**Flatbed fibre laser cutting machine for sheet steel, 1 kW**

**Who and why**
- Small job shops that send out their laser cutting. They load by hand and work one sheet at a time.

**Goals**
- Sheets of 3000 x 1500 mm, up to 700 kg, cut over their whole area
- 120 m/min along and across the sheet, 0.9 g
- Cut parts true to ±0.1 mm over 1 m
- Table no higher than 850 mm
- Scrap comes out at a long side, with the table left in place
- At least 0.5 m/s of air drawn down where the laser cuts

**Limits**
- 5.3 x 2.8 x 2.2 m without the operator's console
- 3.8 t with console
- 380 V, three-phase, 50 Hz, 32 A; 10 kW
- Workshop with sparks, dross and steel dust

**Must fit**
- Laser source: 700 x 440 x 177 mm, 45 kg, 3.6 kW, water-cooled; its fibre bends at 200 mm radius or more
- Cutting head: 3.5 kg, four M6 screws at 100 x 77 mm, beam axis 75.5 mm from its mounting face
- Customer's blower: 3000 m³/h at 2 kPa, two 200 mm hoses
- Chiller, oxygen, nitrogen and compressed air from outside

**Safety**
- Class 4 laser (IEC 60825-1), used inside a separate guard with a door contact
- Electrics to EN 60204-1; motion at rest within 0.5 s of a stop, which can be called from the console and the rear

**Business**
- 120 machines a year
- Works cost at most €35,000 with source and head, without guard, chiller and blower
- We are a sheet-metal and machine builder. Our press brake bends 4.1 m at most, and our powder oven takes 4 m.

**Design reasoning**

**What moves, and what stands still**

The length limit settles the layout. A sheet that travels 3 m under a fixed head sweeps 6 m, and a second table for loading needs as much. Both break 5.3 m. So the sheet lies still and a gantry runs over it. The head crosses on a carriage and rises on a vertical slide. I call the axes Y along the bed, X across and Z up.

I estimate 338 kg for everything that travels in Y. With the motors' rotors it acts like 420 kg, so 0.9 g takes 420 x 8.8 = 3700 N. The carriage acts like 92 kg and takes 810 N.

A ball screw is out for Y: 32 mm thick and over 3 m long, it whips well below 1000 rpm, while 2 m/s on a 32 mm lead asks for 3750 rpm. Linear motors would do it, but not inside €35,000. That leaves rack and pinion. The pinion has 30 teeth of module 2 on a 31.8 mm radius; behind a 5:1 planetary reducer, one motor turn is 40 mm and 3000 rpm gives 120 m/min.

A 1.5 kW servo of 7.2 N m gives 7.2 x 5 x 0.95 / 0.0318 = 1075 N, and three times that at its peak. One motor's 3225 N is short of 3700 N, and from one side it would also twist the gantry. Each side gets its own: together 2150 N rated and 6450 N peak. X has one 1 kW servo, 715 N rated and 2150 N peak. The reducers carry 130 N m against a peak of 103 N m.

Z has a 16 x 10 ball screw and a 400 W servo, which gives 715 N at up to 30 m/min. A brake holds the slide when power goes.

**A bed that stays straight**

Rails and racks need seats in line over 3.6 m. I weld the frame from S235 hollow section, 200 x 150 x 12 along the top and 200 x 100 x 12 below, with five pairs of cross members. The tubes weigh about 1.5 t. Walls of 20 mm would add a tonne and take the machine past 3.8 t. Flat bars are welded on as pads. The frame is stress-relieved at 600 °C, and only then are the seats and datum edges milled in one set-up.

Each side has one size 25 profile rail with two blocks 340 mm apart. At 0.9 g, 338 kg pulls with 2980 N about 0.35 m above the rails, which adds 2980 x 0.35 / 0.34 / 2 = 1.5 kN to the weight on a block when the carriage is at mid-beam.

**The beam**

A welded steel beam of this stiffness weighs about as much, but needs pads, stress relief and more milling. At 120 machines I buy some 260 m of beam a year, enough to pay for an extrusion die. The beam is therefore 6061, 200 x 185 mm in section, with 12 mm sides and an inner cross of webs. Its rail and rack seats are milled on top in one set-up. With 600 N of carriage at mid-span, it sags 600 x 1876³ / (48 x 69,000 x 67 million) = 0.02 mm.

The carriage is an L-shaped casting in A356. A sand pattern is cheap at this volume, and milling the L from solid would waste most of the block. Z base, slide and head plate are flat 6061 pieces, milled.

Both ends of the beam are dowelled to adapter plates. The right adapter is also dowelled to its riser. The left one floats in 13.5 mm holes around M10 screws, and is tightened after the gantry has run along both rails.

**Sheet, scrap and smoke**

51 toothed slats, 3 mm thick and 60 mm apart, drop into five notched carriers. These are wearing parts, so they are laser-cut, left bare and fitted without screws. A slat takes 14 kg, about 1 MPa between carriers. An inner carrier takes up to 28% of 700 kg, 1930 N over 3 m. On its 1040 mm span that makes 87 N m, or at most 71 MPa in the 4 x 43 mm left between upper and lower notches; S235 yields at 235 MPa.

Loading by hand asks for rolling supports: 22 ball units on the front deck and 30 on each side strip, 5 mm above the slat tips. As the middle of a 700 kg sheet crosses the front deck's last row of 11, each ball carries 700 / 11 = 64 kg, too much for common units of 50 kg. Mine have machined steel bodies and are rated at 150 kg, so five of the 11 can hold the sheet (750 kg) if the row shares it unevenly.

Below lie three bays. Drawing 3000 m³/h through all of them gives only 0.2 m/s. So each bay has two dampers, and only the bay under the nozzle is open: 0.83 m³/s over 1.50 x 0.94 m is 0.59 m/s. Two ducts of 196 x 134 mm inside run at 16 m/s. Their ports sit in upright walls under an eave, so dross slides past into a scrap drawer, which pulls out 1600 mm to the left.

**Cabinet, fibre and hoses**

A 600 mm deep cabinet outside the covers would make the machine 2.94 m wide. A low cabinet of our own fits along the right flank, and the Y cable chain lies on its lid. Four bays hold the electrics behind seals and filter mats. The oil pump and air valves have a bay of their own, and the gas gear stands in a rear box that is open below, so the oxygen fittings stay away from the oil pump and the switchgear.

All three chains bend at 200 mm for the fibre's sake. The 2.2 m height lets the Z chain arch over the head's housing instead of making the housing deeper.

A stop shuts off laser and gas at once. The drives brake from 2 m/s in 2 / 8.8 = 0.23 s, and torque is removed after 0.5 s.

**Covers from our own brake**

Covers are mostly DC01 of 1.5 and 2 mm, laser-cut and folded; at 120 a year, moulds would not pay. The left side is 4.2 m long, past the brake's 4.1 m, so it is made in two lengths and butt-welded. Weldments over 4 m are painted, since the oven can't take them; the other covers are powder coated.

**Putting it together**

The frame is welded, relieved, milled, painted and levelled on eight feet. Dampers, source, drawers, rails and racks go in, then decks, slats, cabinet and side covers. The saddles and their drives follow, then the beam, the carriage with its drive, and the Z axis. Each reducer sits on a slotted plate, and a jack screw sets its mesh. Hoods, cables and doors come next, and the console last. For service, the bellows frames lift off their pegs without a tool and hatches open to the Y motors.

**Check against the brief**

- Cutting area: met. Travel is 3070 x 1516 mm.
- 700 kg: met by calculation on the slats, the carriers and the balls, which carry 64 kg of their 150 kg if they share evenly. The 4 mm front deck and its bearer, 1.44 m between stays, have still to be worked out under a loaded row; then rolling such a sheet in is to be tested.
- 120 m/min and 0.9 g: met on force. With the carriage at mid-beam, Y may accelerate only (2150 / 3700)² = 34% of the time before its motors exceed their rating, and less with the carriage at one end; the force left near top speed is to be tested.
- ±0.1 mm: to be tested. The encoders sit in the motors and don't see play in the reducers; each arc minute is 0.009 mm at the rack. This play, the racks' own and growth by heat must be summed first.
- Table height: met, 745 mm over the balls.
- Scrap at a long side: met. Fully out, the two mouth rollers carry 2.65 times the drawer's weight. At 1500 N each, that allows 115 kg, or about 90 kg of scrap.
- Air: 0.59 m/s by calculation, if the blower's 2 kPa covers the duct losses, which aren't worked out yet; to be tested.
- Sparks, dross and dust: bellows cover the X and Y rails and racks, seals and filter mats the cabinet; to be tested.
- Size: met, 4.75 x 2.54 x 1.95 m.
- Mass: 3.37 t estimated; the first machine is to be weighed.
- Supply: motors 4.4 kW, source 3.6 kW and controls 0.5 kW make 8.5 kW before losses. Not shown until losses and phase currents are worked out against 10 kW and 32 A; short peaks are to be tested.
- Source, head and hoses: met, with a shelf for 700 x 440 x 177 mm, M6 holes at 100 x 77 mm, the beam axis at 75.5 mm, two 200 mm spigots and inlets for water and gases.
- Fibre: laid out at just 200 mm with nothing to spare, so not shown: it can slip inward in the chains. They need dividers or a larger radius, which the model lacks. Its free loop in the head's housing is to be tested in motion.
- Stop: 0.23 s by calculation, with buttons at console and rear; to be tested.
- Guard and EN 60204-1: the guard's door contact has a socket and opens the safety relay; the electrics are to be tested.
- Cost: not costed; the parts must be priced against €35,000 before release. The fixed table, racks, extruded beam and folded covers serve it.

A weak spot I can't accept:
- If the control fails at 2 m/s, the gantry brings 840 J. The drives take 6450 N x 54 mm = 348 J and two buffers 520 J, a margin of 3%, and only if the motors give their peak force at full speed, within about 2 ms of the limit switch, and the buffers share alike. The carriage brings 185 J, and its two buffers take only 150 J without the drive. The limit switches report to the motion board and may fail with it, so the motors may even push on. A safe halt at the ends of travel is therefore missed. Before release, the buffers of both axes must give way to shock absorbers that take all this energy and the motors' peak push over their stroke, with something to spare if one is struck first. Their size and stroke, the strength of their seats and the room for them and the closed bellows have still to be worked out. They may need a longer bed; the side strips, now 4095 mm, would then pass the brake's 4.1 m and have to be made in two lengths. This change is not in the model yet: it still has the buffers.

Weak spots still open:
- The X limit switch trips just 2 mm outside the cutting area. Its place must be settled with the shock absorbers.
- The chain's screws under the beam pass 62 mm above the slats, and the motor covers 10 mm lower over the sheet's long edges, so a part that tips up higher gets hit. The buyer must say whether tabs can hold such parts; if not, tray and covers must rise.
- Aluminium on a steel bed grows 0.2 mm more per 10 K between the rails, and the side load on risers and guides has still to be worked out.
- The first cabinet door opens only 40° until the console is rolled aside. Unless the buyer, still to be asked, agrees, the console must stand elsewhere.

design.py (build123d, millimetres) builds the pieces and their assembly, and ends with product, the parts list, where each made piece names the folder of its shop programs. Its other words: bodies: what moves as one, the first standing still; joins: how the copies of a body hold; joints: a tree, each at 0 in the pose drawn; stops: copies that meet at the end of a range; couples: gears, screws, belts and cables; cables: drawn only; order: each copy with the way it comes from, and how far; show: about six seconds of the product at work; slings: cloth or cord fast to two bodies; carries: the load of its use; yearly: how many are made in a year; spec: the ratings, loads, sizes and flows of such a product; drives: what moves each axis; tools: tool points with their payload. Part 1 of 7:

FILE: design.py
"""Open-table fibre laser sheet cutter, 3000 x 1500, with its console."""
import math
from functools import cache

from build123d import *


# ---- Bed covers. x is across the bed from its middle, y along it from the nose of the red corners.
LENGTH = 4750
SKIRT_Z, DOOR_TOP, SHOULDER_Z, STRIP_LOW, DECK_Z = 70, 475, 595, 645, 715
CORNER_X, TROUGH_X, STRIP_X, RED_X, SIDE_X = 730, 762, 1000, 1110, 1160
CABINET_X = 1350
THIN, SHEET, STOUT, DECK_T = 1.5, 2, 3, 4  # cover thicknesses
GAP = 0.5
EDGE_BREAK, RELIEF = 0.3, 5  # of the covers' cut edges, and the longest edge of a corner's relief
RAKE = 17  # the front leans back by this angle
KNEE_Z, CHIN_Z, PLINTH_Z, PLINTH_TOP_Y, BEVEL_Y = 300, 163, 115, 185, 55
NOSE_R, BAND_LOW, PANEL_Y, PANEL_LOW = 40, 620, 110, 225
STRIP_Y, DECK_Y, REAR_DECK_Y = 290, 425, 3445
DOOR_Y, DOOR_RAKE, DOOR_GAP, DOOR_FLANGE = (650, 1550, 2520, 3700, 4250), 13, 3, 20
VENT_Y, VENT_PITCH, VENT_W, VENT_Z, VENTS = 312, 49, 22, (90, 222), 5
BALL_ROWS_X, BALL_FIRST_Y, BALL_PITCH, BALLS_A_ROW = (1028, 1082), 545, 240, 15
DECK_BALL_Y, DECK_BALL_PITCH, DECK_BALLS = (220, 380), 132, 11
BALL_SCREWS_APART = 56
SLAT_L, SLAT_T, SLAT_Z, SLAT_TIP_Z, TOOTH_PITCH, TOOTH_H = 1500, 3, 650, 740, 30, 32
SLAT_FIRST_Y, SLAT_PITCH, SLATS = 431, 60, 51

# ---- Bed frame
FRAME_X, FRAME_Y, FRAME_Z = (800, 1000), (250, 4380), 100
FRAME_TOP, SEAT_Z, SHOULDER, PAD_T, PAD_STOCK = 620, 643, 3, 20, 4  # SHOULDER: height of the datum edges; PAD_STOCK: what the mill takes off the pads at the least
TOP_BEAM, LOW_BEAM, TOP_CROSS, LOW_CROSS = (200, 150, 12), (200, 100, 12), (100, 150, 10), (100, 100, 10)  # wide, high, wall
TUBE_R = 20
CROSS_Y, CROSS_TOP = (380, 1420, 2460, 3500, 4330), 590
BAY_Y = [(a + b) / 2 for a, b in zip(CROSS_Y, CROSS_Y[1:4])]
PLATE_T, WALL_T, WALL_X, FOOT_X, FOOT_Y = 8, 6, 752, 960, (500, 1290, 3340, 4130)
LIFTING_LUG, LIFTING_X, LIFTING_Y = (100, 100, 36), 600, (CROSS_Y[0] - 20, CROSS_Y[-1] + 20)  # wide, high, eye
REAR_Y = FRAME_Y[1] + PLATE_T
CARRIER_X, CARRIER_T, CARRIER_TOP, CARRIER_Y = (-736, -368, 0, 368, 736), 4, 690, (CROSS_Y[0] - 15, CROSS_Y[3] + 15)
COMB_TOP, HALVING, BULKHEAD_Y = 622, 16, (CROSS_Y[3] - 24, CROSS_Y[3] + 28)
HOPPER_MOUTH, HOPPER_THROAT, HOPPER_Z, HOPPER_RIM = 470, (270, 200), (302, 545), 25  # throat: its inner edge, and half its length
SLOPE_ANGLE, EAVE = 37.5, (35, 300)  # the outer slope overhangs the port: by how much, and half the eave's length
# Both dampers of the bay under the nozzle open: 3000 m3/h pass the two ports at 14 m/s, the ducts at 16 and the spigots at 13, and draw 0.6 m/s through an empty bay
DUCT_X, DUCT_Z, DUCT_FRONT, PORT, SPIGOT_D = (550, 750), (HOPPER_Z[0], CROSS_TOP - TOP_CROSS[1]), CROSS_Y[0], (320, 90), 200
PORT_Z, DUCT_BORE, DAMPER_PLATE, DAMPER_STROKE = sum(DUCT_Z) / 2, [b - a - 2 * SHEET for a, b in (DUCT_X, DUCT_Z)], (340, 108), 100
DRAWER_X, DRAWER_W, DRAWER_Z, DRAWER_TRAVEL = (-1090, 980), 480, (204, 297), 1600
RUNNER, RUNNER_X, RUNNER_Y, RUNNER_Z = (50, 25, 4), (-1060, 1000), DRAWER_W / 2 + 3, FRAME_Z + LOW_BEAM[1]  # channel: high, wide, wall
ROLLER_D, ROLLER_W, ROLLER_COLLAR, ROLLER_STUD, ROLLER_HOLE, ROLLER_X = 40, 12, 11, 16, 8.4, (-1035, 940)  # the first pair is on the runners, the second on the drawer
BEARER, BEARER_Y = (50, 5), (275, 3560, 4290)
BRACKET_Y, BRACKET_W, CORNER_STAY_X = (850, 1750, 2700, 3300, 3920), 80, 850
SOURCE, SOURCE_AT = (700, 440, 177), (-50, 3860, FRAME_Z + LOW_CROSS[1] + WALL_T)
BAY_WALLS, CABINET_OPENING, CABINET_Z, CEILING_Z = [330 + 811 * k for k in range(6)], 740, (110, 535), 550
SEAL, SEAL_SQUEEZE, HINGE_D, HINGE_L, HINGE_FLAG, LOCK_AT, LOCK_DEPTH, CAM_REACH = 3, 1, 10, 30, 16, (-335, 0), 18, 45
CAM_Z = -LOCK_DEPTH - 0.05
BOARD, BOARD_SCREWS_APART, STANDOFF = (130, 90, 1.6), (118, 78), (7.1, 10)
CHANNELS, CHANNEL_PITCH, TERMINAL_Y, POWER_TERMINAL_X = 8, 10.16, 38, -58  # of the valve board
CLINCH = {4: (5.4, 7.9), 5: (6.4, 8.7)}  # self-clinching nuts: hole, body
LUG_T, LUG_L, LOCK_WASHER_T = 1, 26, 0.7
ISOLATOR, ISOLATOR_SCREWS_APART, GLAND_D, TRIM_LIP = (66, 44, 50), 56, 40, 5  # main switch: plate, body, depth
PANEL_X = FRAME_X[1] + DECK_T  # the face that carries the electrics

# ---- Guides and drives
GUIDE_25 = dict(rail=23, high=22, waist=16.6, screw=6, head=11, sink=9, top=40, gap=5.5, wide=48, long=84, steel=58, holes=35, deep=8)
GUIDE_15 = dict(rail=15, high=15, waist=11, screw=4, head=7.5, sink=5.3, top=28, gap=4.3, wide=34, long=61.4, steel=39.4, holes=26, deep=5)
RAIL_PITCH = 60
MODULE, TEETH, HELIX, RACK, RACK_PITCH, RACK_HOLE_BACK = 2, 30, 19.528, 24, 125, 9
PINION_R = MODULE * TEETH / math.cos(math.radians(HELIX)) / 2
TOOTH_STEP = 2 * math.pi * PINION_R / TEETH
RATIO, REDUCER_H, REDUCER_PILOT, REDUCER_PCD, REDUCER_SHAFT, SHAFT_D = 5, 100, 80, 100, 60, 22
SERVO, SERVO_PILOT, SERVO_PCD, SERVO_FLANGE, Y_SERVO_L, X_SERVO_L = 130, 110, 145, 14, 185, 148
DRIVE_PLATE, DRIVE_PLATE_SCREWS, DRIVE_SLOT, DRIVE_HOLE, LEAD_IN = (176, 110, 12), (152, 60), 15, 88, 0.5
JACK, JACK_AT, PINION_WASHER_T, PLATE_WASHER_T = (40, 16, 14), 71, 6, 1.6
# The controller brakes ahead of its soft limits. If it fails at 2 m/s, the switch sets off a stop at peak force and the buffers take the rest:
# the gantry's 840 J go into 54 mm at 6450 N and two buffers of 260 J, the carriage's 185 J into 24 mm at 2150 N and two of 75 J.
# That is no safe halt: the gantry's margin is 3%, and the switches may fail with the motion board. Before release, shock absorbers must replace the buffers of both axes.
Y_BUFFER, X_BUFFER = dict(d=50, long=60, crush=24, stud=10), dict(d=30, long=40, crush=18, stud=8)
Y_STOP, Y_BUFFER_AT, Y_STRIKER_V = (50, 40), (854, 652), (-100, 386)  # bar of block and striker; x and z; the strikers' faces
X_STOP, X_STRIKER_L, X_BUFFER_AT, X_BUFFERS_APART, STOP_SCREWS_APART = (64, 60, 34), 50, (14, 19), 32, (28, 22)  # block: long, wide, high; v, and height over the beam
SWITCH, SWITCH_SCREWS_APART = (60, 16, 23.5), 44
SENSING_GAP, DOG_L, DOG_SCREWS_APART, DOG_SLOT, TRIP_AHEAD = 4, dict(X=48, Y=80), 22, 8, dict(X=6, Y=30, Z=3)  # each switch trips this far ahead of its buffer
Y_PLEATS, X_PLEATS, CUFF, FABRIC = dict(count=76, deep=26, high=56), dict(count=48, deep=22, high=37), 6, 0.6
PEG = 8, STOUT + 0.3, 11, 3  # shoulder and head of a bellows peg
DOOR_PIN, DOOR_PIVOT, THRUST_T = (8, 8), (12, 20), 1.6  # a side door's pins: diameter and height; how far behind its face and ahead of its rear edge; its washer
OILER, OIL_PORTS, OIL_PITCH, NIPPLE_H, OIL_WAY = (94, 18, 18), 7, 10, 14, 4.5
CHAIN_R, CHAIN_WALL, CHAIN_LINK, CHAIN_TAB = 200, 1.5, 50, 45
CHAIN_COMB = (8, 3, 10)  # teeth for cable ties: pitch, width, length
Y_CHAIN, X_CHAIN, Z_CHAIN = (110, 50), (75, 45), (75, 45)  # wide, thick

# ---- Gantry. v is along the bed from the middle of the beam.
GANTRY_Y, Y_RANGE = 3090, (-2355, 715)  # from buffer to buffer: 35 beyond each end of the sheet
Y_RAIL_X, Y_RAIL_L, Y_BLOCK_V, Y_DRIVE_V, Y_RACK_X, Y_RACK_L = 940, 3580, (-50, 290), 300, 886, 3200
Y_RAIL_MID = GANTRY_Y + (sum(Y_RANGE) + sum(Y_BLOCK_V)) / 2
RAIL_PAD, RACK_PAD = (40, 30 * RAIL_PITCH), (25, 13 * RACK_PITCH)  # wide, long
Y_RACK_MID = GANTRY_Y + Y_DRIVE_V + sum(Y_RANGE) / 2
SADDLE_X, SADDLE_V, SADDLE_T = (764, 995), (-112, 390), 20
SADDLE_Z = SEAT_Z + GUIDE_25["top"] - SHOULDER
SADDLE_TOP = SADDLE_Z + SADDLE_T
Y_RACK_Z = SADDLE_TOP + DRIVE_PLATE[2] - REDUCER_SHAFT
RISER, RISER_X, CAP_X, CAP_V, CAP_T, CAP_SCREW_V, DOWEL, DOWEL_L, KEY_WAY = (100, 200, 8), 938, 50, 135, 20, 119, 12, 35, 70
DIAMOND = dict(shank=12.02, seated=14, head=11.96, land=3, waist=8)  # the second pin of each dowelled pair: it takes up 0.08 each way between the holes' distances
FLOAT_HOLE, HAND_WAY, HAND_WAY_Z = 13.5, 76, 835
BEAM_X, BEAM_V, BEAM_Z, BEAM_WALLS = 1093, 100, (925, 1110), (24, 20, 12, 10)  # walls: top, bottom, side, web
BEAM_COVER_V, BEAM_COVER_TOP, BEAM_COVER_X = -108, 1145, 884
X_RAIL_V, X_RAIL_L, X_BLOCK_U, X_RACK_V, X_RACK_L, X_TRAVEL, X_BELLOWS_END = 72, 1780, 55, -22, 1620, 758, 1000
HOOD_X, HOOD_BAND_X, HOOD_LOW, HOOD_TOP, HOOD_REAR = (RISER_X - CAP_X - SHEET, 1095), (915, 990), 792, 1275, 300
HOOD_FRONT = [(-228, HOOD_LOW), (-260, 870), (-197, HOOD_TOP - 40), (-160, HOOD_TOP)]  # chin, knee, and both edges of the brow
MOTOR_COVER_X, MOTOR_COVER_V, MOTOR_COVER_TOP = 740, (228, 378), 1240
HATCH_X, HATCH_TOP, HATCH_LAP = (746, 1087), 1210, 19
END_CAP_V, END_CAP_RAKE = -120, 10
LEFT_CAP = dict(out=1180, bevel=(50, 70, 70), z=(860, 1240))
RIGHT_CAP = dict(out=1310, bevel=(22, 22, 22), z=(875, 1255))
DISPLAY, DISPLAY_AT = (90, 130), (1180, 1150)
SHELF_Z, SHELF_V, TOP_DUCT_X, TOP_DUCT_V, TOP_DUCT_H = 1172, (232, 330), -35, (240, 305), 62
TRAY_Z, TRAY_X, TRAY_V, TRAY_TIP_X = 810, (-870, 860), 226, -920
X_ARM_U, TONGUE_V = (-95, -10), CAP_V + 5  # tray and arm of the X chain end in tongues that pass behind the left riser and cheek
Y_CHAIN_X, Y_CHAIN_FIXED, Y_CHAIN_V, Y_CHAIN_STRAIGHT, FEED_BOX_Y = 1235, 2650, 450, 1640, (2340, 2590)
X_CHAIN_V, X_CHAIN_FIXED, X_CHAIN_U, X_CHAIN_STRAIGHT = 182, -140, -140, 780
Y_CHAIN_Z = SHOULDER_Z + Y_CHAIN[1] / 2 + CHAIN_R
X_CHAIN_Z = TRAY_Z + STOUT + X_CHAIN[1] / 2 + CHAIN_R

# ---- Carriage and slide. u is across the bed from the middle of the carriage.
CARRIAGE_X, Z_STROKE, TIP_Z = -560, 150, 883
CARRIAGE_U, CARRIAGE_V, CARRIAGE_T, UPRIGHT_T, UPRIGHT_TOP, GUSSET = 97, (-150, 105), 20, 26, 1330, (12, 70)
CARRIAGE_Z = BEAM_Z[1] + GUIDE_25["top"]
CARRIAGE_TOP = CARRIAGE_Z + CARRIAGE_T
X_RACK_Z = CARRIAGE_TOP + DRIVE_PLATE[2] - REDUCER_SHAFT
BASE_U, BASE_Z, BASE_T, CHANNEL_U, CHANNEL_FLOOR, LAND = 104, (905, 1353), 40, 31, 20, 3
Z_RAIL_U, Z_RAIL_L, Z_RAIL_MID, Z_BLOCK_Z = 68, 400, 1115, (1110, 1250)
Z_SEAT_V, FLOOR_V = CARRIAGE_V[0] - BASE_T, CARRIAGE_V[0] - CHANNEL_FLOOR
SCREW_V, SLIDE_V = FLOOR_V - 25, Z_SEAT_V - GUIDE_15["top"]
SLIDE_U, SLIDE_Z, SLIDE_T, HEAD_PLATE_U, HEAD_PLATE_Z, HEAD_PLATE_T = 90, (1060, 1300), 20, 65, (975, 1290), 25
HEAD_V = SLIDE_V - SLIDE_T - HEAD_PLATE_T
HEAD_OFFSET, HEAD_HOLES, HEAD_HOLE_Z, FOCUS, LENS_Z = 75.5, 100, (111, 188), 12, 150
AXIS_V = HEAD_V - HEAD_OFFSET
LEAD, THREAD_Z, NUT_Z, NUT_HOUSING, NUT_BODY, NUT_PCD = 10, (1048, 1275), 1218, (56, 45, 40), 28, 38
MOUNT, Z_SERVO, Z_SERVO_L, Z_SERVO_PILOT, Z_SERVO_PCD = (120, 80, 12), 60, 150, 50, 70
HOUSING_Z, HOUSING_BEVEL, HOUSING_REAR, HOUSING_NOTCH = (900, 1545), 18, 270, (-118, 1245)
HOUSING_FRONT, HOUSING_STEP, HOUSING_R, WINDOW = (-428, -393), (1150, 1110), 30, (110, 1095)
TIE_Z = 1160
LOUVRES, LOUVRE_V, LOUVRE_PITCH, LOUVRE_W, LOUVRE_Z, LOUVRE_LEAN, VENT_RIM, LAP = 20, -150, 19, 9, (1380, 1485), 20, 6, 8
ARCH_TOP, Z_CHAIN_ENDS = 1950, (1545, 1470)
ARCH_Z = ARCH_TOP - CHAIN_R - Z_CHAIN[1] / 2
FIBRE_LOOP = 200, 1585  # from the X chain to the Z chain: the tangents of its first bend meet at this u, those of its second at this z

# ---- Console, from the middle of its column's front edge.
CONSOLE_AT = (2120, 330, 0)
COLUMN_X, COLUMN_Y, BULGE, DESK_Z = 215, 100, 55, 1160
CONSOLE_HEAD = [(350, 1475), (400, 1420), (385, 1342), (COLUMN_Y, 1085)]
FOOT_HALF, FOOT_SPAN, FOOT_Z, CONSOLE_R, CASTOR_H = 252, (-155, 330), (62, 137), 30, 70
KEY_TRAY_Y, KEY_TRAY_Z, KEY_FLOOR_Z = -180, (930, 1010), 985
GUARD_Z, GUARD_W, CONSOLE_FLOOR_T = (760, 845), 70, 10
SCREEN, SCREEN_AT, BUTTON_PLATE, BUTTON_AT, BUTTON_X = (340, 270), 305, (340, 100), 80, (-120, -40, 10, 60, 115)
BUTTON_HOLE = 22.3  # standard 22 mm control hole
USB_AT, USB_HOLE, USB_DEPTH = (145, 154), (16, 9), 30

CLEARANCE = {4: 4.5, 4.2: 4.5, 5: 5.5, 6: 6.6, 8: 9, 10: 11}
PITCH = {4: 0.7, 5: 0.8, 6: 1, 8: 1.25, 10: 1.5, 20: 2.5}
COUNTERBORE = {4: 8, 5: 10, 6: 11, 8: 15, 10: 18}
PILOT = 3.3  # for 4.2 tapping screws
UP, DOWN, RIGHT, LEFT, BACK, FORWARD = (0, 0, 1), (0, 0, -1), (1, 0, 0), (-1, 0, 0), (0, 1, 0), (0, -1, 0)
BOTH = (1, -1)
CUT = Mode.SUBTRACT


# ======== Modelling aids

def tan(degrees):
    return math.tan(math.radians(degrees))


def row(count, pitch, middle=0):
    return [middle + (k - (count - 1) / 2) * pitch for k in range(count)]


def span(middle, size):
    return middle - size / 2, middle + size / 2


def square(pcd):
    """Four holes at 45 degrees on a bolt circle."""
    return [(a * pcd / math.sqrt(8), b * pcd / math.sqrt(8)) for a in BOTH for b in BOTH]


def across(x):
    return Plane.YZ.offset(x)


def facing(y):
    """Sketch plane (x, z) at y; it extrudes toward the front."""
    return Plane.XZ.offset(-y)


def level(z):
    return Plane.XY.offset(z)


def at(origin, z=UP, x=None):
    return Location(Plane(origin, x_dir=x, z_dir=z))


def block(x, y, z, mode=Mode.ADD):
    with Locations(tuple(sum(side) / 2 for side in (x, y, z))):
        Box(*(abs(b - a) for a, b in (x, y, z)), mode=mode)


def rods(points, way, d, length, mode=Mode.ADD):
    with Locations(*[at(p, way) for p in points]):
        Cylinder(d / 2, length, align=(Align.CENTER, Align.CENTER, Align.MIN), mode=mode)


def outline(points):
    """A face through (a, b) corners; (a, b, r) rounds that corner."""
    wire = Wire.make_polygon([p[:2] for p in points])
    face = Face(wire)
    for p in points:
        if len(p) > 2:
            face = face.fillet_2d(p[2], [face.vertices().sort_by_distance((*p[:2], 0))[0]])
    return face


def rectangle(a, b, r=None):
    return [(p, q, r) if r else (p, q) for p, q in ((a[0], b[0]), (a[1], b[0]), (a[1], b[1]), (a[0], b[1]))]


def slab(plane, outlines, thick, mode=Mode.ADD):
    """Extrudes one outline, or a list of them, from a plane."""
    shapes = outlines if isinstance(outlines[0], list) else [outlines]
    extrude([plane * outline(points) for points in shapes], thick, dir=plane.z_dir, mode=mode)


def spun(points, mode=Mode.ADD):
    """Revolves an (r, z) outline about z."""
    revolve(Plane.XZ * outline(points), Axis.Z, mode=mode)


def tube(plane, size, length, r=TUBE_R):
    wide, high, wall = size
    with BuildSketch(plane) as section:
        RectangleRounded(wide, high, r)
        RectangleRounded(wide - 2 * wall, high - 2 * wall, r - wall, mode=CUT)
    extrude(section.sketch, length)


def run_along(axis, profile, low, high):
    """The faces of a bent profile that runs along "x", "y" or "z"."""
    point = {"x": lambda p, s: (s, p[0], p[1]), "y": lambda p, s: (p[0], s, p[1]), "z": lambda p, s: (p[0], p[1], s)}[axis]
    return [[point(p, low), point(p, high), point(q, high), point(q, low)] for p, q in zip(profile, profile[1:])]


def flange(a, b, way, length):
    return [a, b, tuple(Vector(b) + Vector(way) * length), tuple(Vector(a) + Vector(way) * length)]


def flipped(faces):
    return [[(-x, y, z) for x, y, z in face] for face in faces]


def shifted(points, offsets, normal):
    """A polygon with each edge moved inward by its offset."""
    inward = [normal.cross((b - a).normalized()) for a, b in zip(points, points[1:] + points[:1])]
    corners = []
    for k, p in enumerate(points):
        m, n, a, b = inward[k - 1], inward[k], offsets[k - 1], offsets[k]
        c = m.dot(n)
        corners.append(p + m * ((a - b * c) / (1 - c * c)) + n * ((b - a * c) / (1 - c * c)))
    return corners


def folded(faces, t, inside, radii={}, beside=()):
    """Sheet metal from the outlines of its outer faces. Each face is bent off the first earlier one that shares an edge with it, at an inner radius
    of t or radii[its index]. Other shared edges, also those with the faces of pieces beside it, are left open for a corner weld."""
    faces = [[Vector(p) for p in face] for face in [*faces, *beside]]
    own = len(faces) - len(beside)
    turn = [sum((a.cross(b) for a, b in zip(f, f[1:] + f[:1])), Vector()).normalized() for f in faces]
    edges = [list(zip(f, f[1:] + f[:1])) for f in faces]
    out = {0: turn[0] if turn[0].dot(Vector(inside)) < 0 else -turn[0]}
    trim, bends = [[0] * len(f) for f in faces], []
    for j in range(1, len(faces)):
        for i in range(min(j, own)):
            for m, (a, b) in enumerate(edges[i]):
                for n, (c, d) in enumerate(edges[j]):
                    e = (b - a).normalized()
                    reach = sorted(((c - a).dot(e), (d - a).dot(e)))
                    if max((c - a).cross(e).length, (d - a).cross(e).length) > 1e-4 or min(reach[1], (b - a).length) - max(reach[0], 0) < 1:
                        continue
                    away, onward = -turn[i].cross(e), turn[j].cross((d - c).normalized())
                    angle = away.get_angle(onward)
                    if j < own and j not in out:
                        hinge, convex = away.cross(onward).normalized(), onward.dot(out[i]) < 0
                        skin = radii.get(j, t) + t * convex
                        out[j] = out[i].rotate(Axis((0, 0, 0), hinge), angle)
                        trim[i][m] = trim[j][n] = skin * tan(angle / 2)
                        bends.append((i, m, j, n, hinge, angle, out[i] * (-skin if convex else skin)))
                    else:
                        trim[i][m] = trim[j][n] = t * tan(angle / 2) + (0.15 if j < own else 0.03)
    flats = [shifted(faces[k], trim[k], turn[k]) for k in range(own)]
    with BuildPart(mode=Mode.PRIVATE) as sheet:
        solids = [Solid.extrude(Face(Wire.make_polygon(flat)), out[k] * -t) for k, flat in enumerate(flats)]
        for i, m, j, n, hinge, angle, to_centre in bends:
            a, b = flats[i][m], flats[i][(m + 1) % len(flats[i])]
            e = (b - a).normalized()
            reach = sorted((flats[j][k % len(flats[j])] - a).dot(e) for k in (n, n + 1))
            a, b = a + e * max(reach[0], 0), a + e * min(reach[1], (b - a).length)
            root = Face(Wire.make_polygon([a, b, b - out[i] * t, a - out[i] * t]))
            solids.append(Solid.revolve(root, angle, Axis(a + to_centre, hinge)))
        add(solids[0].fuse(*solids[1:], tol=1e-5))
    return sheet.part


def break_edges(sheet, size, stepped=False, seam=lambda middle: False):
    """Breaks a sheet's cut edges on both skins, as brushing the flat blank does; size 0 leaves it as cut. Round holes and the reliefs of corners are left.
    stepped: its bends end in small steps, so each straight edge is bevelled by itself. seam: tells by their middles the edges that a corner weld fills."""
    if not size:
        return
    faces_at, skins, cut = {}, [], {}
    for face in sheet.faces():
        for edge in face.edges():
            faces_at.setdefault(edge, []).append(face)
    for _ in BOTH:
        skin = [max((face for face in sheet.faces() if face not in skins), key=lambda face: face.area)]
        for face in skin:
            for edge in face.edges():
                other = next(f for f in faces_at[edge] if f != face)
                normals = face.normal_at(edge @ 0.5), other.normal_at(edge @ 0.5)
                if normals[0].dot(normals[1]) > 0.999:
                    skin += [other] * (other not in skin)
                elif edge.length > RELIEF and not edge.is_closed and not seam(edge @ 0.5):
                    cut[edge] = normals
        skins += skin
    if stepped:
        wedge = lambda p, m, n: Face(Wire.make_polygon([p + (0.1 * m - 1.1 * n) * size, p + (0.1 * n - 1.1 * m) * size, p + 0.1 * (m + n) * size]))
        add([Solid.extrude(wedge(edge @ 0, *normals), edge @ 1 - edge @ 0) for edge, normals in cut.items() if edge.geom_type == GeomType.LINE], mode=CUT)
    else:
        chamfer(list(cut), size)


def other_hand(part):
    with BuildPart() as mirrored:
        add(part.mirror(Plane.YZ))
    return mirrored.part


def clear(*patterns, depth=None, d=None):
    """Clearance holes for these screws."""
    for screws in patterns:
        rods([p - screws.way for p in screws.points], screws.way, d or CLEARANCE[screws.d], (depth or screws.length) + 1, CUT)


def sink(*patterns):
    """Counterbored holes for these screws."""
    for screws in patterns:
        clear(screws)
        rods(screws.points, -screws.way, COUNTERBORE[screws.d], screws.d + 4, CUT)


def tap(*patterns, through=0):
    """Tapped holes, blind unless the depth to go through is given; pilot holes for tapping screws."""
    for screws in patterns:
        if screws.kind == "TAPPING":
            rods(screws.points, screws.way, PILOT, screws.length, CUT)
        elif through:
            rods(screws.points, screws.way, screws.d, through, CUT)
        else:
            rods(screws.points, screws.way, screws.d, screws.length + 2 * PITCH[screws.d], CUT)
            rods(screws.points, screws.way, round(screws.d - PITCH[screws.d] + 0.01, 1), screws.length + 5 * PITCH[screws.d], CUT)


def plinth_y(z):
    return PLINTH_TOP_Y - (STRIP_LOW - z) * tan(RAKE)


def nose_y(z):
    return (z - KNEE_Z) * tan(RAKE)


def door_y(z):
    return DOOR_Y[0] - (DOOR_TOP - z) * tan(DOOR_RAKE)


def cap_v(z):
    return END_CAP_V - (MOTOR_COVER_TOP - z) * tan(END_CAP_RAKE)


# ======== Where everything stands

GANTRY, CARRIAGE, CONSOLE = Pos(0, GANTRY_Y, 0), Pos(CARRIAGE_X, GANTRY_Y, 0), Pos(CONSOLE_AT)
FRAMES = {"bed": Location(), "console": CONSOLE, "gantry": GANTRY, "carriage": CARRIAGE, "slide": CARRIAGE, "Z screw": CARRIAGE, "lens": CARRIAGE}
PLACES, BODIES = {}, {"bed": []}
HERE = Location()


def place(body, name, *spots):
    """Sets copies of a piece on a body, in that body's coordinates, and gives their names."""
    names = []
    for spot in spots or [HERE]:
        PLACES.setdefault(name, []).append(FRAMES[body] * spot)
        names.append(f"{name}-{len(PLACES[name])}")
    BODIES.setdefault("bed" if body == "console" else body, []).extend(names)
    return names


def pair(x0, x1):
    """A piece that is drawn between x0 and x1 on the right, and its copy on the left."""
    return HERE, Pos(-x0 - x1, 0, 0)


def turned(y):
    """A piece that is drawn on the right, and its copy turned round to the left about (0, y)."""
    return HERE, Pos(0, 2 * y, 0) * Rot(0, 0, 180)


SCREW_KINDS = {"ISO4762": "Cap screw M", "ISO7380": "Button screw M", "TAPPING": "Tapping screw "}
SCREW_SIZES = {}


class Screws:
    """A pattern of like screws: the points under their heads, and the way that their shanks point."""

    def __init__(self, body, kind, d, length, way, points):
        """kind: a standard, or the name of a bought piece with a threaded stud."""
        self.kind, self.d, self.length, self.way, self.points = kind, d, length, Vector(way), [Vector(p) for p in points]
        name = f"{SCREW_KINDS[kind]}{d}x{length}" if kind in SCREW_KINDS else kind
        if kind in SCREW_KINDS:
            SCREW_SIZES[name] = kind, d, length
        self.copies = place(body, name, *[at(p, -self.way) for p in self.points])


def cap_screws(body, d, length, way, points):
    return Screws(body, "ISO4762", d, length, way, points)


def button_screws(body, d, length, way, points):
    return Screws(body, "ISO7380", d, length, way, points)


def tapping_screws(body, way, points):
    return Screws(body, "TAPPING", 4.2, 9.5, way, points)


def pegs(body, way, points):
    return Screws(body, "Bellows peg", 5, 10, way, points)


def under(body, name, screws, grip):
    """A nut or washer on each of the screws, this far below its head."""
    return place(body, name, *[at(p + screws.way.normalized() * grip, screws.way) for p in screws.points])


def earth_point(body, spot, length):
    """Toothed washer, lug and screw on a spot that is masked against the paint."""
    return (place(body, "Lock washer", spot), place(body, "Earth lug", spot * Pos(0, 0, LOCK_WASHER_T)),
            cap_screws(body, 6, length, -Plane(spot).z_dir, spots(spot, [(0, 0, LUG_T + LOCK_WASHER_T)])))


def moving(name):
    """A further body that moves on the bed."""
    FRAMES[name] = HERE
    return name


def dowel_pairs(body, way, points):
    """A round dowel and a diamond pin for each two points. They stand out of the piece that they are pressed into along `way`; the lands lie across the line between the two."""
    return place(body, "Dowel", *[at(p, way) for p in points[::2]]) + place(body, "Diamond pin", *[at(p, way, RIGHT) for p in points[1::2]])


def oiler(body, spot):
    return place(body, "Oil distributor", spot), cap_screws(body, 4, 25, -Plane(spot).z_dir, spots(spot, OILER_HOLES))


def spots(frame, points):
    return [(frame * Pos(p)).position for p in points]


def rail_holes(guide, length):
    return [(s, 0, guide["high"] - guide["sink"]) for s in row(int((length - 16) // RAIL_PITCH) + 1, RAIL_PITCH)]


def block_holes(guide, grip):
    return [(a, b, guide["top"] + grip) for a in row(2, guide["holes"]) for b in row(2, guide["holes"])]


def rack_holes(length):
    return [(s, MODULE + RACK_HOLE_BACK - RACK, RACK - 7) for s in row(int((length - 40) // RACK_PITCH) + 1, RACK_PITCH)]


# ---- Bed weldment
FRAME_MID = sum(FRAME_Y) / 2
TOP_BEAMS = place("bed", "Top beam", *turned(FRAME_MID))
LOW_BEAMS = place("bed", "Low beam", *turned(FRAME_MID))
POSTS = place("bed", "Post", *[Pos(s * sum(FRAME_X) / 2, y, FRAME_Z + LOW_BEAM[1]) for s in BOTH for y in CROSS_Y])
LOW_CROSSES = place("bed", "Low cross member", *[Pos(0, y, 0) for y in CROSS_Y[:-1]]) + place("bed", "Low rear member", Pos(0, CROSS_Y[-1], 0))
TOP_CROSSES = place("bed", "Top cross member", *[Pos(0, y, 0) for y in CROSS_Y[:-1]]) + place("bed", "Top rear member", Pos(0, CROSS_Y[-1], 0))
FRONT_PLATES = place("bed", "Front end plate", *pair(*FRAME_X))
REAR_PLATES = place("bed", "Rear end plate", *pair(*FRAME_X))
FOOT_PLATES = place("bed", "Foot plate", *[at((s * FOOT_X, y, FRAME_Z - PAD_T), x=(s, 0, 0)) for s in BOTH for y in FOOT_Y])
FEET = place("bed", "Levelling foot", *[Pos(s * FOOT_X, y, 0) for s in BOTH for y in FOOT_Y])
FOOT_NUTS = place("bed", "Foot nut", *[Pos(s * FOOT_X, y, FRAME_Z + LOW_BEAM[1]) for s in BOTH for y in FOOT_Y])
LIFTING_LUGS = place("bed", "Lifting lug", *[Pos(s * LIFTING_X, y, CROSS_TOP) for y in LIFTING_Y for s in BOTH])
RAIL_PADS = place("bed", "Rail pad", *[Pos(0, y, 0) * Rot(0, 0, a) for a in (0, 180) for y in row(2, RAIL_PAD[1], Y_RAIL_MID)])
RACK_PADS = place("bed", "Rack pad", *[Pos(0, y, 0) * Rot(0, 0, a) for a in (0, 180) for y in row(2, RACK_PAD[1], Y_RACK_MID)])
Y_SWITCH_AT, Y_DOG_Z = (FRAME_X[0] - 10, 100), (570, SADDLE_Z - SWITCH[2] - SENSING_GAP)
TRIP_DOGS = place("bed", "Y trip dog", *[Pos(s * Y_SWITCH_AT[0], GANTRY_Y + Y_SWITCH_AT[1] + end - inward * (DOG_L["Y"] / 2 - TRIP_AHEAD["Y"]), 0)
                                         for s in BOTH for end, inward in zip(Y_RANGE, BOTH)])
BELLOWS_X = (TROUGH_X, STRIP_X - 4)
BELLOWS_MID = sum(BELLOWS_X) / 2
POST_Y = (DECK_Y - SHEET, FRAME_Y[1] - PLATE_T)  # the faces of the bellows posts that look at the gantry
BELLOWS_POSTS = place("bed", "Bellows post", *[Pos(s * BELLOWS_MID, y, 0) for y in (POST_Y[0], FRAME_Y[1]) for s in BOTH])
WALLS = place("bed", "Table wall", *pair(WALL_X, WALL_X + WALL_T))
STAY_X = CORNER_X - 2 * SHEET - WALL_T
STAYS = place("bed", "Front stay", *pair(STAY_X, STAY_X + WALL_T))
MIDDLE_STAY, CORNER_STAYS = place("bed", "Middle stay"), place("bed", "Corner stay", *pair(CORNER_STAY_X, CORNER_STAY_X + WALL_T))
BEARER_SPOTS = [at((0, y, DECK_Z - DECK_T), DOWN, LEFT) for y in BEARER_Y]
FRONT_BEARER, REAR_BEARERS = place("bed", "Front bearer", BEARER_SPOTS[0]), place("bed", "Rear bearer", *BEARER_SPOTS[1:])
COVER_BRACKETS = place("bed", "Cover bracket", *[Pos(0, y, 0) for y in BRACKET_Y])
DOOR_SILL = place("bed", "Door sill")
SOURCE_SHELF = place("bed", "Source shelf")
DUCTS = place("bed", "Duct section", *[Pos(0, y, 0) * Rot(0, 0, a) for y in BAY_Y for a in (0, 180)]) + place("bed", "Duct tail", *turned((CROSS_Y[3] + FRAME_Y[1]) / 2))
DUCT_LIDS = place("bed", "Duct lid", *pair(*DUCT_X))
HOPPER_SPOTS = [Pos(0, y, 0) * Rot(0, 0, a) for a in (0, 180) for y in BAY_Y]
INNER_HALVES, OUTER_HALVES = place("bed", "Inner hopper half", *HOPPER_SPOTS), place("bed", "Outer hopper half", *HOPPER_SPOTS)
HOPPER_FLOORS = place("bed", "Hopper floor", *HOPPER_SPOTS[:3])
BULKHEADS = place("bed", "Lower bulkhead") + place("bed", "Upper bulkhead")
COMBS = place("bed", "Carrier comb", *[Pos(0, y, 0) for y in CROSS_Y[:4]])
RUNNER_SIDES = [(y, s) for y in BAY_Y for s in BOTH]
RUNNERS = place("bed", "Drawer runner", *[at((0, y + s * (RUNNER_Y + RUNNER[1]), RUNNER_Z + RUNNER[0] / 2), (0, -s, 0), RIGHT) for y, s in RUNNER_SIDES])
ROLLER_Z = (DRAWER_Z[0] - ROLLER_D / 2, RUNNER_Z + RUNNER[2] + ROLLER_D / 2)
ROLLER_LUGS = place("bed", "Roller lug", *[Pos(ROLLER_X[0], y + s * (RUNNER_Y + WALL_T / 2), 0) for y, s in RUNNER_SIDES])
DRAWER_STOP = 20
DRAWER_STOPS = place("bed", "Drawer stop", *[Pos(ROLLER_X[1] + (ROLLER_D + DRAWER_STOP) / 2, y + s * (RUNNER_Y + RUNNER[1] - RUNNER[2] - DRAWER_STOP / 2), RUNNER_Z + RUNNER[2])
                                             for y, s in RUNNER_SIDES])

# ---- In the bed
CARRIERS = place("bed", "Slat carrier", *[Pos(x, 0, 0) for x in CARRIER_X])
SHIELDS = place("bed", "Cross shield", *[Pos((a + b) / 2, y, 0) for y in CROSS_Y[1:3] for a, b in zip(CARRIER_X, CARRIER_X[1:])])
SLAT_Y = [SLAT_FIRST_Y + k * SLAT_PITCH for k in range(SLATS)]
SLAT_COPIES = place("bed", "Slat", *[Pos(0, y, SLAT_Z) * Rot(0, 0, 180 * (k % 2)) for k, y in enumerate(SLAT_Y)])


class Drawer:
    """A scrap drawer. Its own two rollers run in the runners, and its floor on the two rollers at their mouths; two screws across the runners stop it."""

    def __init__(self, k, y):
        self.body, self.y = moving(f"drawer {k + 1}"), y
        self.pan = place(self.body, "Scrap drawer", Pos(0, y, 0))
        self.partitions = place(self.body, "Drawer partition", *[Pos(s * (DUCT_X[0] + SHEET), y, 0) for s in BOTH])
        self.fixed = [self.roller("bed", at((ROLLER_X[0], y + s * RUNNER_Y, ROLLER_Z[0]), (0, -s, 0)), WALL_T) for s in BOTH]
        self.own = [self.roller(self.body, at((ROLLER_X[1], y + s * DRAWER_W / 2, ROLLER_Z[1]), (0, s, 0)), SHEET) for s in BOTH]
        stop = ROLLER_X[1] - DRAWER_TRAVEL - ROLLER_D / 2 - 4
        self.stop_screws = cap_screws("bed", 8, 60, UP, [(stop, y + s * (DRAWER_W / 2 + ROLLER_COLLAR + ROLLER_W / 4), RUNNER_Z) for s in BOTH])
        self.stop_nuts = under("bed", "Nut M8", self.stop_screws, RUNNER[0])

    @staticmethod
    def roller(body, spot, grip):
        return place(body, "Roller stud", spot) + place(body, "Roller wheel", spot), place(body, "Nut M8", spot * at((0, 0, -grip), DOWN)), Plane(spot).z_dir


DRAWERS = [Drawer(k, y) for k, y in enumerate(BAY_Y)]
DAMPER_SPOTS = [at((s * DUCT_X[1], y, PORT_Z), (s, 0, 0), BACK) for s in BOTH for y in BAY_Y]
DAMPERS = [place("bed", "Zone damper", spot) + place(moving(f"damper {k + 1}"), "Damper plate", spot) for k, spot in enumerate(DAMPER_SPOTS)]
DAMPER_HOLES = [(a, b, STOUT) for a in row(2, DAMPER_PLATE[0] + 26) for b in row(2, 100)]
DAMPER_SCREWS = [tapping_screws("bed", (-s, 0, 0), [p for spot in side for p in spots(spot, DAMPER_HOLES)]) for s, side in zip(BOTH, (DAMPER_SPOTS[:3], DAMPER_SPOTS[3:]))]
LASER_SOURCE = place("bed", "Laser source", Pos(SOURCE_AT))
SOURCE_HOLES = [(x, y, STOUT) for x in row(2, SOURCE[0] - 100) for y in row(2, SOURCE[1] + 26)]
SOURCE_SCREWS = cap_screws("bed", 6, 10, DOWN, spots(Pos(SOURCE_AT), SOURCE_HOLES))

# ---- Y axis
Y_RAIL_SPOTS = [at((s * Y_RAIL_X, Y_RAIL_MID, SEAT_Z), x=BACK) for s in BOTH]
Y_RAILS = place("bed", "Y rail", *Y_RAIL_SPOTS)
Y_RAIL_SCREWS = cap_screws("bed", 6, 25, DOWN, [p for spot in Y_RAIL_SPOTS for p in spots(spot, rail_holes(GUIDE_25, Y_RAIL_L))])
Y_RACK_SPOTS = [at((s * Y_RACK_X, Y_RACK_MID, Y_RACK_Z), x=(0, s, 0)) for s in BOTH]
Y_RACKS = place("bed", "Y rack", *Y_RACK_SPOTS)
Y_RACK_SCREWS = cap_screws("bed", 6, 30, DOWN, [p for spot in Y_RACK_SPOTS for p in spots(spot, rack_holes(Y_RACK_L))])
Y_STOP_FACES = [GANTRY_Y + end + v - inward * Y_BUFFER["long"] for end, v, inward in zip(Y_RANGE, Y_STRIKER_V, BOTH)]
Y_STOPS = place("bed", "Y buffer block", *[at((s * Y_BUFFER_AT[0], y, FRAME_TOP), x=(inward, 0, 0)) for y, inward in zip(Y_STOP_FACES, BOTH) for s in BOTH])
Y_BUFFERS = [Screws("bed", "Y buffer", Y_BUFFER["stud"], 20, (0, -inward, 0), [(s * Y_BUFFER_AT[0], y, Y_BUFFER_AT[1]) for s in BOTH]) for y, inward in zip(Y_STOP_FACES, BOTH)]
Y_STRIKERS = place("gantry", "Y striker", *[Pos(s * Y_BUFFER_AT[0], v + inward * Y_STOP[1] / 2, 0) for v, inward in zip(Y_STRIKER_V, BOTH) for s in BOTH])
Y_BLOCK_SPOTS = [at((s * Y_RAIL_X, v, SEAT_Z), x=BACK) for v in Y_BLOCK_V for s in BOTH]
Y_BLOCKS = place("gantry", "Guide block 25", *Y_BLOCK_SPOTS)
Y_BLOCK_SCREWS = cap_screws("gantry", 6, 20, DOWN, [p for spot in Y_BLOCK_SPOTS for p in spots(spot, block_holes(GUIDE_25, 13))])
SADDLES = place("gantry", "Right saddle") + place("gantry", "Left saddle")
RISERS = place("gantry", "Riser", *[Pos(s * RISER_X, 0, SADDLE_TOP) for s in BOTH])
RISER_CAPS = place("gantry", "Riser cap", *pair(RISER_X, RISER_X))
RISER_COVERS = place("gantry", "Riser cover", *pair(RISER_X - RISER[0] / 2 - SHEET, RISER_X - RISER[0] / 2))
RISER_COVER_HOLES = [(v, 845) for v in row(2, 60, 40)]
RISER_COVER_SCREWS = [button_screws("gantry", 5, 10, (s, 0, 0), [(s * (RISER_X - RISER[0] / 2 - SHEET), v, z) for v, z in RISER_COVER_HOLES]) for s in BOTH]
ADAPTERS = place("gantry", "Adapter plate", *pair(RISER_X, RISER_X))
ADAPTER_SCREWS = cap_screws("gantry", 10, 25, UP, [(s * RISER_X + x, v, BEAM_Z[0] - 9) for s in BOTH for x in row(2, 70) for v in row(2, 120)])
# Both adapters are dowelled to the beam. The right one is dowelled to its riser too; the left one finds its place in wide holes, and is tightened once the gantry has run.
CAP_SCREWS = cap_screws("gantry", 10, 40, DOWN, [(s * RISER_X + x, v * CAP_SCREW_V, BEAM_Z[0] + 2) for s in BOTH for x in row(2, 60) for v in BOTH])
CAP_WASHERS = under("gantry", "Washer M10", CAP_SCREWS, 0)
DOWEL_POINTS = [(RISER_X, v * CAP_SCREW_V, BEAM_Z[0] - DOWEL_L) for v in BOTH]
BEAM_DOWEL_POINTS = [(s * RISER_X, v, BEAM_Z[0] - CAP_T) for s in BOTH for v in row(2, 150)]
DOWELS = dowel_pairs("gantry", UP, DOWEL_POINTS)
BEAM_DOWELS = dowel_pairs("gantry", DOWN, [(x, v, z + DOWEL_L) for x, v, z in BEAM_DOWEL_POINTS])
SWITCH_HOLES = [(s, 0, SWITCH[2] - 5) for s in row(2, SWITCH_SCREWS_APART)]
Y_SWITCH_SPOTS = [at((s * Y_SWITCH_AT[0], Y_SWITCH_AT[1], SADDLE_Z), DOWN, BACK) for s in BOTH]
Y_SWITCHES = place("gantry", "Limit switch", *Y_SWITCH_SPOTS)
Y_SWITCH_SCREWS = cap_screws("gantry", 4, 25, UP, [p for spot in Y_SWITCH_SPOTS for p in spots(spot, SWITCH_HOLES)])
OILER_AT = (965, 180, SADDLE_TOP)
OILER_SPOTS = [at((s * OILER_AT[0], *OILER_AT[1:]), x=BACK) for s in BOTH]
OILER_HOLES, OIL_WAY_V = [(s, 0, OILER[2]) for s in row(2, OILER[0] - 12)], row(2, 60, OILER_AT[1])
Y_OILERS = [oiler("gantry", spot) for spot in OILER_SPOTS]


class RackDrive:
    """Servo, reducer and pinion on a plate that slides toward the rack, which lies on the -y side of `frame`. `along`: the pinion's place on the rack."""

    def __init__(self, name, body, frame, along, servo, servo_turn):
        self.name, self.body, self.frame, face = name, body, frame, frame * Pos(0, 0, DRIVE_PLATE[2])
        FRAMES[f"{name} pinion"] = FRAMES[f"{name} rotor"] = FRAMES[body]
        self.motor = face * Pos(0, 0, REDUCER_H) * Rot(0, 0, servo_turn)
        phase = face * Rot(0, 0, -math.degrees(along / PINION_R))
        self.plate = place(body, "Reducer plate", frame)
        self.reducer = place(body, "Reducer", face) + place(f"{name} pinion", "Reducer output", phase) + place(f"{name} rotor", "Reducer input", face)
        self.pinion = place(f"{name} pinion", "Pinion", phase * Pos(0, 0, -REDUCER_SHAFT))
        self.washer = place(f"{name} pinion", "Pinion washer", phase * Pos(0, 0, -REDUCER_SHAFT - PINION_WASHER_T))
        self.end_screw = button_screws(f"{name} pinion", 6, 20, UP, spots(face, [(0, 0, -REDUCER_SHAFT - PINION_WASHER_T)]))  # set with threadlocker
        self.reducer_screws = cap_screws(body, 6, 16, UP, spots(face, [(*p, -5) for p in square(REDUCER_PCD)]))
        self.plate_screws = cap_screws(body, 8, 30, DOWN, spots(face, [(a, b, PLATE_WASHER_T) for a in row(2, DRIVE_PLATE_SCREWS[0]) for b in row(2, DRIVE_PLATE_SCREWS[1])]))
        self.plate_washers = under(body, "Washer M8", self.plate_screws, 0)
        self.servo = place(body, servo, self.motor) + place(f"{name} rotor", f"{servo} rotor", face * Pos(0, 0, REDUCER_H))
        self.servo_screws = cap_screws(body, 8, 30, DOWN, spots(self.motor, [(*p, SERVO_FLANGE) for p in square(SERVO_PCD)]))
        self.jack = place(body, "Jack block", frame * Pos(0, JACK_AT, 0))
        self.jack_screws = cap_screws(body, 5, 25, DOWN, spots(frame, [(a, JACK_AT, JACK[2]) for a in row(2, JACK[0] - 14)]))
        self.toward = spots(frame, [FORWARD])[0] - frame.position
        self.jack_screw = cap_screws(body, 6, 30, self.toward, spots(frame, [(0, DRIVE_PLATE[1] / 2 + 30, JACK[2] / 2)]))
        self.jack_nut = place(body, "Thin nut M6", frame * at((0, JACK_AT + JACK[1] / 2, JACK[2] / 2), BACK))


Y_DRIVES = [RackDrive(name, "gantry", at((s * (Y_RACK_X - PINION_R), Y_DRIVE_V, SADDLE_TOP), x=(0, s, 0)), s * (GANTRY_Y + Y_DRIVE_V - Y_RACK_MID), "Y servo", 180)
            for name, s in (("Y right", 1), ("Y left", -1))]

# ---- Beam and X axis
BEAM = place("gantry", "Beam")
X_RAIL_SPOTS = [Pos(0, s * X_RAIL_V, BEAM_Z[1]) for s in BOTH]
X_RAILS = place("gantry", "X rail", *X_RAIL_SPOTS)
X_RAIL_SCREWS = cap_screws("gantry", 6, 25, DOWN, [p for spot in X_RAIL_SPOTS for p in spots(spot, rail_holes(GUIDE_25, X_RAIL_L))])
X_RACK = place("gantry", "X rack", Pos(0, X_RACK_V, X_RACK_Z))
X_RACK_SCREWS = cap_screws("gantry", 6, 30, DOWN, spots(Pos(0, X_RACK_V, X_RACK_Z), rack_holes(X_RACK_L)))
X_STOP_FACE, X_STOP_V = X_TRAVEL + CARRIAGE_U + X_BUFFER["long"], X_BUFFER_AT[0]
X_STOP_SPOTS = [at((s * X_STOP_FACE, X_STOP_V, BEAM_Z[1]), x=(s, 0, 0)) for s in (-1, 1)]
X_STOPS = place("gantry", "Buffer block", *X_STOP_SPOTS)
STOP_HOLES = lambda middle: [(a, b, X_STOP[2] - 9) for a in row(2, STOP_SCREWS_APART[0], middle) for b in row(2, STOP_SCREWS_APART[1])]
X_STOP_HOLES, X_STRIKER_HOLES = STOP_HOLES(X_STOP[0] - X_STRIKER_L / 2), STOP_HOLES(0)
X_STOP_SCREWS = cap_screws("gantry", 8, 40, DOWN, [p for spot in X_STOP_SPOTS for p in spots(spot, X_STOP_HOLES)])
X_BUFFER_HOLES = [(0, v, X_BUFFER_AT[1]) for v in row(2, X_BUFFERS_APART)]
X_BUFFERS = [Screws("gantry", "Buffer", X_BUFFER["stud"], 10, Plane(spot).x_dir, spots(spot, X_BUFFER_HOLES)) for spot in X_STOP_SPOTS]
X_STRIKER_SPOTS = [at((s * (CARRIAGE_U - X_STRIKER_L / 2), X_STOP_V, CARRIAGE_Z), DOWN, RIGHT) for s in (-1, 1)]
X_STRIKERS = place("carriage", "X striker", *X_STRIKER_SPOTS)
X_STRIKER_SCREWS = cap_screws("carriage", 8, 40, UP, [p for spot in X_STRIKER_SPOTS for p in spots(spot, X_STRIKER_HOLES)])
X_OILER_SPOT = Pos(0, CARRIAGE_V[0] + UPRIGHT_T / 2, UPRIGHT_TOP)
X_OILER = oiler("carriage", X_OILER_SPOT)
X_OIL_WAYS = [(u, v * X_RAIL_V) for u in row(2, 47) for v in BOTH] + [(CARRIAGE_U - 5.5, X_RACK_V)]  # over the blocks' end caps, and over the rack
X_BLOCK_SPOTS = [Pos(u * X_BLOCK_U, v * X_RAIL_V, BEAM_Z[1]) for u in (-1, 1) for v in BOTH]
X_BLOCKS = place("carriage", "Guide block 25", *X_BLOCK_SPOTS)
X_BLOCK_SCREWS = cap_screws("carriage", 6, 20, DOWN, [p for spot in X_BLOCK_SPOTS for p in spots(spot, block_holes(GUIDE_25, 13))])
CASTING = place("carriage", "Carriage")
X_DRIVE = RackDrive("X", "carriage", Pos(0, X_RACK_V + PINION_R, CARRIAGE_TOP), CARRIAGE_X, "X servo", 0)
X_SWITCH_U, DECK_MID_Z = 55, CARRIAGE_Z + 9

X_SWITCH_SPOT = at((X_SWITCH_U, CARRIAGE_V[1], DECK_MID_Z), BACK, RIGHT)
X_SWITCH = place("carriage", "Limit switch", X_SWITCH_SPOT)
X_SWITCH_SCREWS = cap_screws("carriage", 4, 25, FORWARD, spots(X_SWITCH_SPOT, SWITCH_HOLES))
X_DOG_X = [X_SWITCH_U + s * (X_TRAVEL + DOG_L["X"] / 2 - TRIP_AHEAD["X"]) for s in BOTH]
X_DOGS = place("gantry", "X trip dog", *[Pos(x, 0, 0) for x in X_DOG_X])
X_DOG_SCREWS = cap_screws("gantry", 5, 12, FORWARD, [(x + a, BEAM_V + STOUT, 1065) for x in X_DOG_X for a in row(2, DOG_SCREWS_APART)])
BEAM_EARTH_SPOT = at((960, BEAM_V, 1060), BACK, DOWN)
BEAM_EARTH = earth_point("gantry", BEAM_EARTH_SPOT, 12)
BEAM_COVER = place("gantry", "Beam cover")
BEAM_COVER_SCREWS = button_screws("gantry", 5, 10, UP, [(x, -75, BEAM_Z[0] - THIN) for x in row(5, 400)])
TRAY = place("gantry", "X chain tray")
TRAY_SCREWS = cap_screws("gantry", 6, 12, FORWARD, [(x, BEAM_V + STOUT, 962) for x in row(5, 380, sum(TRAY_X) / 2)])

# ---- Z axis
Z_BASE = place("carriage", "Z base")
Z_BASE_SCREWS = cap_screws("carriage", 8, 45, BACK, [(s * 46, CARRIAGE_V[0] - 31, z) for s in BOTH for z in (1200, 1300)])
Z_DOWEL_POINTS = [(0, FLOOR_V, z) for z in (1200, 1300)]
Z_DOWELS = dowel_pairs("carriage", FORWARD, [(u, v + DOWEL_L, z) for u, v, z in Z_DOWEL_POINTS])
Z_RAIL_SPOTS = [at((s * Z_RAIL_U, Z_SEAT_V, Z_RAIL_MID), FORWARD, UP) for s in BOTH]
Z_RAILS = place("carriage", "Z rail", *Z_RAIL_SPOTS)
Z_RAIL_SCREWS = cap_screws("carriage", 4, 20, BACK, [p for spot in Z_RAIL_SPOTS for p in spots(spot, rail_holes(GUIDE_15, Z_RAIL_L))])
Z_BLOCK_SPOTS = [at((s * Z_RAIL_U, Z_SEAT_V, z), FORWARD, UP) for z in Z_BLOCK_Z for s in BOTH]
Z_BLOCKS = place("slide", "Guide block 15", *Z_BLOCK_SPOTS)
Z_BLOCK_SCREWS = cap_screws("slide", 4, 16, BACK, [p for spot in Z_BLOCK_SPOTS for p in spots(spot, block_holes(GUIDE_15, 12))])
Z_SWITCH_SPOTS = [at((42, Z_SEAT_V - LAND, z), FORWARD, UP) for z in (SLIDE_Z[0] - TRIP_AHEAD["Z"], SLIDE_Z[1] - Z_STROKE + TRIP_AHEAD["Z"])]  # the slide uncovers one at each end
Z_SWITCHES = place("carriage", "Limit switch", *Z_SWITCH_SPOTS)
Z_SWITCH_SCREWS = cap_screws("carriage", 4, 25, BACK, [p for spot in Z_SWITCH_SPOTS for p in spots(spot, SWITCH_HOLES)])
ON_SCREW = lambda z: Pos(0, SCREW_V, z)
BALL_SCREW = place("Z screw", "Ball screw", ON_SCREW(THREAD_Z[1])) + place("slide", "Ball nut", ON_SCREW(NUT_Z))
FIXED_SUPPORT = place("carriage", "Fixed support", ON_SCREW(THREAD_Z[1])) + place("Z screw", "Angular bearing pair", ON_SCREW(THREAD_Z[1]))
END_SUPPORT = place("carriage", "End support", ON_SCREW(THREAD_Z[0] - 20)) + place("Z screw", "Radial bearing", ON_SCREW(THREAD_Z[0] - 8))
SUPPORT_SCREWS = cap_screws("carriage", 6, 45, BACK, [(s * 23, FLOOR_V - 32.5, z) for s in BOTH for z in (THREAD_Z[1] + 6, THREAD_Z[1] + 19, THREAD_Z[0] - 10)])
LOCK_NUT = place("Z screw", "Lock nut", ON_SCREW(THREAD_Z[1] + 25))
STOP_RINGS = place("carriage", "Stop ring", ON_SCREW(THREAD_Z[0]), ON_SCREW(THREAD_Z[1] - 10))
COUPLING = place("Z screw", "Coupling", ON_SCREW(THREAD_Z[1] + 37))
CLAMP_HOLES = [(11.5, -4, z) for z in (6.5, 33.5)]
CLAMP_SCREWS = cap_screws("Z screw", 4, 12, BACK, spots(ON_SCREW(THREAD_Z[1] + 37), CLAMP_HOLES))
MOTOR_MOUNT = place("carriage", "Z motor mount")
Z_MOTOR_Z = BASE_Z[1] + MOUNT[2]
MOUNT_SCREWS = cap_screws("carriage", 6, 25, DOWN, [(s * 48, v, Z_MOTOR_Z) for s in BOTH for v in (CARRIAGE_V[0] - 11, CARRIAGE_V[0] - 29)])
Z_MOTOR = place("carriage", "Z servo", ON_SCREW(Z_MOTOR_Z)) + place("Z screw", "Z servo rotor", ON_SCREW(Z_MOTOR_Z))
Z_MOTOR_SCREWS = cap_screws("carriage", 5, 16, DOWN, spots(ON_SCREW(Z_MOTOR_Z), [(*p, 7) for p in square(Z_SERVO_PCD)]))
NUT_BLOCK = place("slide", "Nut housing")
NUT_SCREWS = cap_screws("slide", 5, 20, UP, spots(ON_SCREW(NUT_Z - 10), [(*p, 0) for p in square(NUT_PCD)]))
SLIDE = place("slide", "Z slide")
NUT_BLOCK_SCREWS = cap_screws("slide", 5, 25, BACK, [(s * 21, SLIDE_V - 13, NUT_Z + z) for s in BOTH for z in (10, 30)])
Z_OIL_U, Z_OIL_Z = SLIDE_U - 12, sum(Z_BLOCK_Z) / 2
Z_OILER_SPOT = at((Z_OIL_U, SLIDE_V - SLIDE_T, Z_OIL_Z), FORWARD, UP)
Z_OILER = oiler("slide", Z_OILER_SPOT)
Z_OIL_WAYS = [(s * Z_OIL_U, z) for s in BOTH for z in (Z_BLOCK_Z[0] - 25, Z_BLOCK_Z[1] + 25)]  # over the blocks' end caps
HEAD_PLATE = place("slide", "Head plate")
HEAD_PLATE_SCREWS = cap_screws("slide", 8, 40, BACK, [(s * 51, HEAD_V, z) for s in BOTH for z in (1150, 1210)])
MAST = place("slide", "Chain mast")
MAST_SCREWS = cap_screws("slide", 6, 16, BACK, [(s * 20, HEAD_V - STOUT, 1250) for s in BOTH])
AT_TIP = Pos(0, AXIS_V, TIP_Z)
HEAD = place("slide", "Cutting head", AT_TIP) + place("lens", "Focus lens carrier", AT_TIP * Pos(0, 0, LENS_Z))
HEAD_SCREWS = cap_screws("slide", 6, 16, BACK, [(u, HEAD_V - 5.5, TIP_Z + z) for u in row(2, HEAD_HOLES) for z in HEAD_HOLE_Z])
CERAMIC, LOCK_RING, NOZZLE = (place("slide", name, AT_TIP) for name in ("Ceramic ring", "Nozzle lock ring", "Nozzle"))
PREAMP, PREAMP_SPOT = (66, 24, 22), at((-HEAD_PLATE_U, HEAD_V + HEAD_PLATE_T / 2, 1033), LEFT, UP)
PREAMP_HOLES = [(s, 0, STOUT) for s in row(2, PREAMP[0] - 12)]
PREAMP_COPY, PREAMP_SCREWS = place("slide", "Sensor preamplifier", PREAMP_SPOT), cap_screws("slide", 4, 12, RIGHT, spots(PREAMP_SPOT, PREAMP_HOLES))

# ---- Z housing
HOUSING_U = BASE_U + THIN
SPINE_U = HOUSING_U - HOUSING_BEVEL
Z_SIDES = place("carriage", "Right Z side") + place("carriage", "Left Z side")
Z_VENTS = place("carriage", "Z vent", *pair(BASE_U - THIN, BASE_U))
Z_TOP, Z_FRONT, Z_BACK, Z_ANCHOR = (place("carriage", name) for name in ("Z top", "Z front", "Z back", "Z chain anchor"))
Z_SIDE_SCREWS = [button_screws("carriage", 5, 10, (-s, 0, 0), [(s * HOUSING_U, CARRIAGE_V[0] - 20, z) for z in (950, 1140, 1330)]) for s in BOTH]
Z_FRONT_SCREWS = tapping_screws("carriage", DOWN, [(s * 62, -380, HOUSING_Z[1] + THIN) for s in BOTH])
Z_TIE, MAGNET_SPOT = place("carriage", "Z tie"), at((0, HOUSING_FRONT[0] + THIN, TIE_Z + SHEET), x=BACK)
PANEL_MAGNET, CATCH_HOLES = place("carriage", "Panel magnet", MAGNET_SPOT), [(24, y, 3) for y in row(2, 36)]
MAGNET_SCREWS = tapping_screws("carriage", DOWN, spots(MAGNET_SPOT, CATCH_HOLES))
Z_BACK_SCREWS = tapping_screws("carriage", FORWARD, [(s * (HOUSING_U - 14), HOUSING_REAR + THIN, z) for s in BOTH for z in (1275, 1495)])
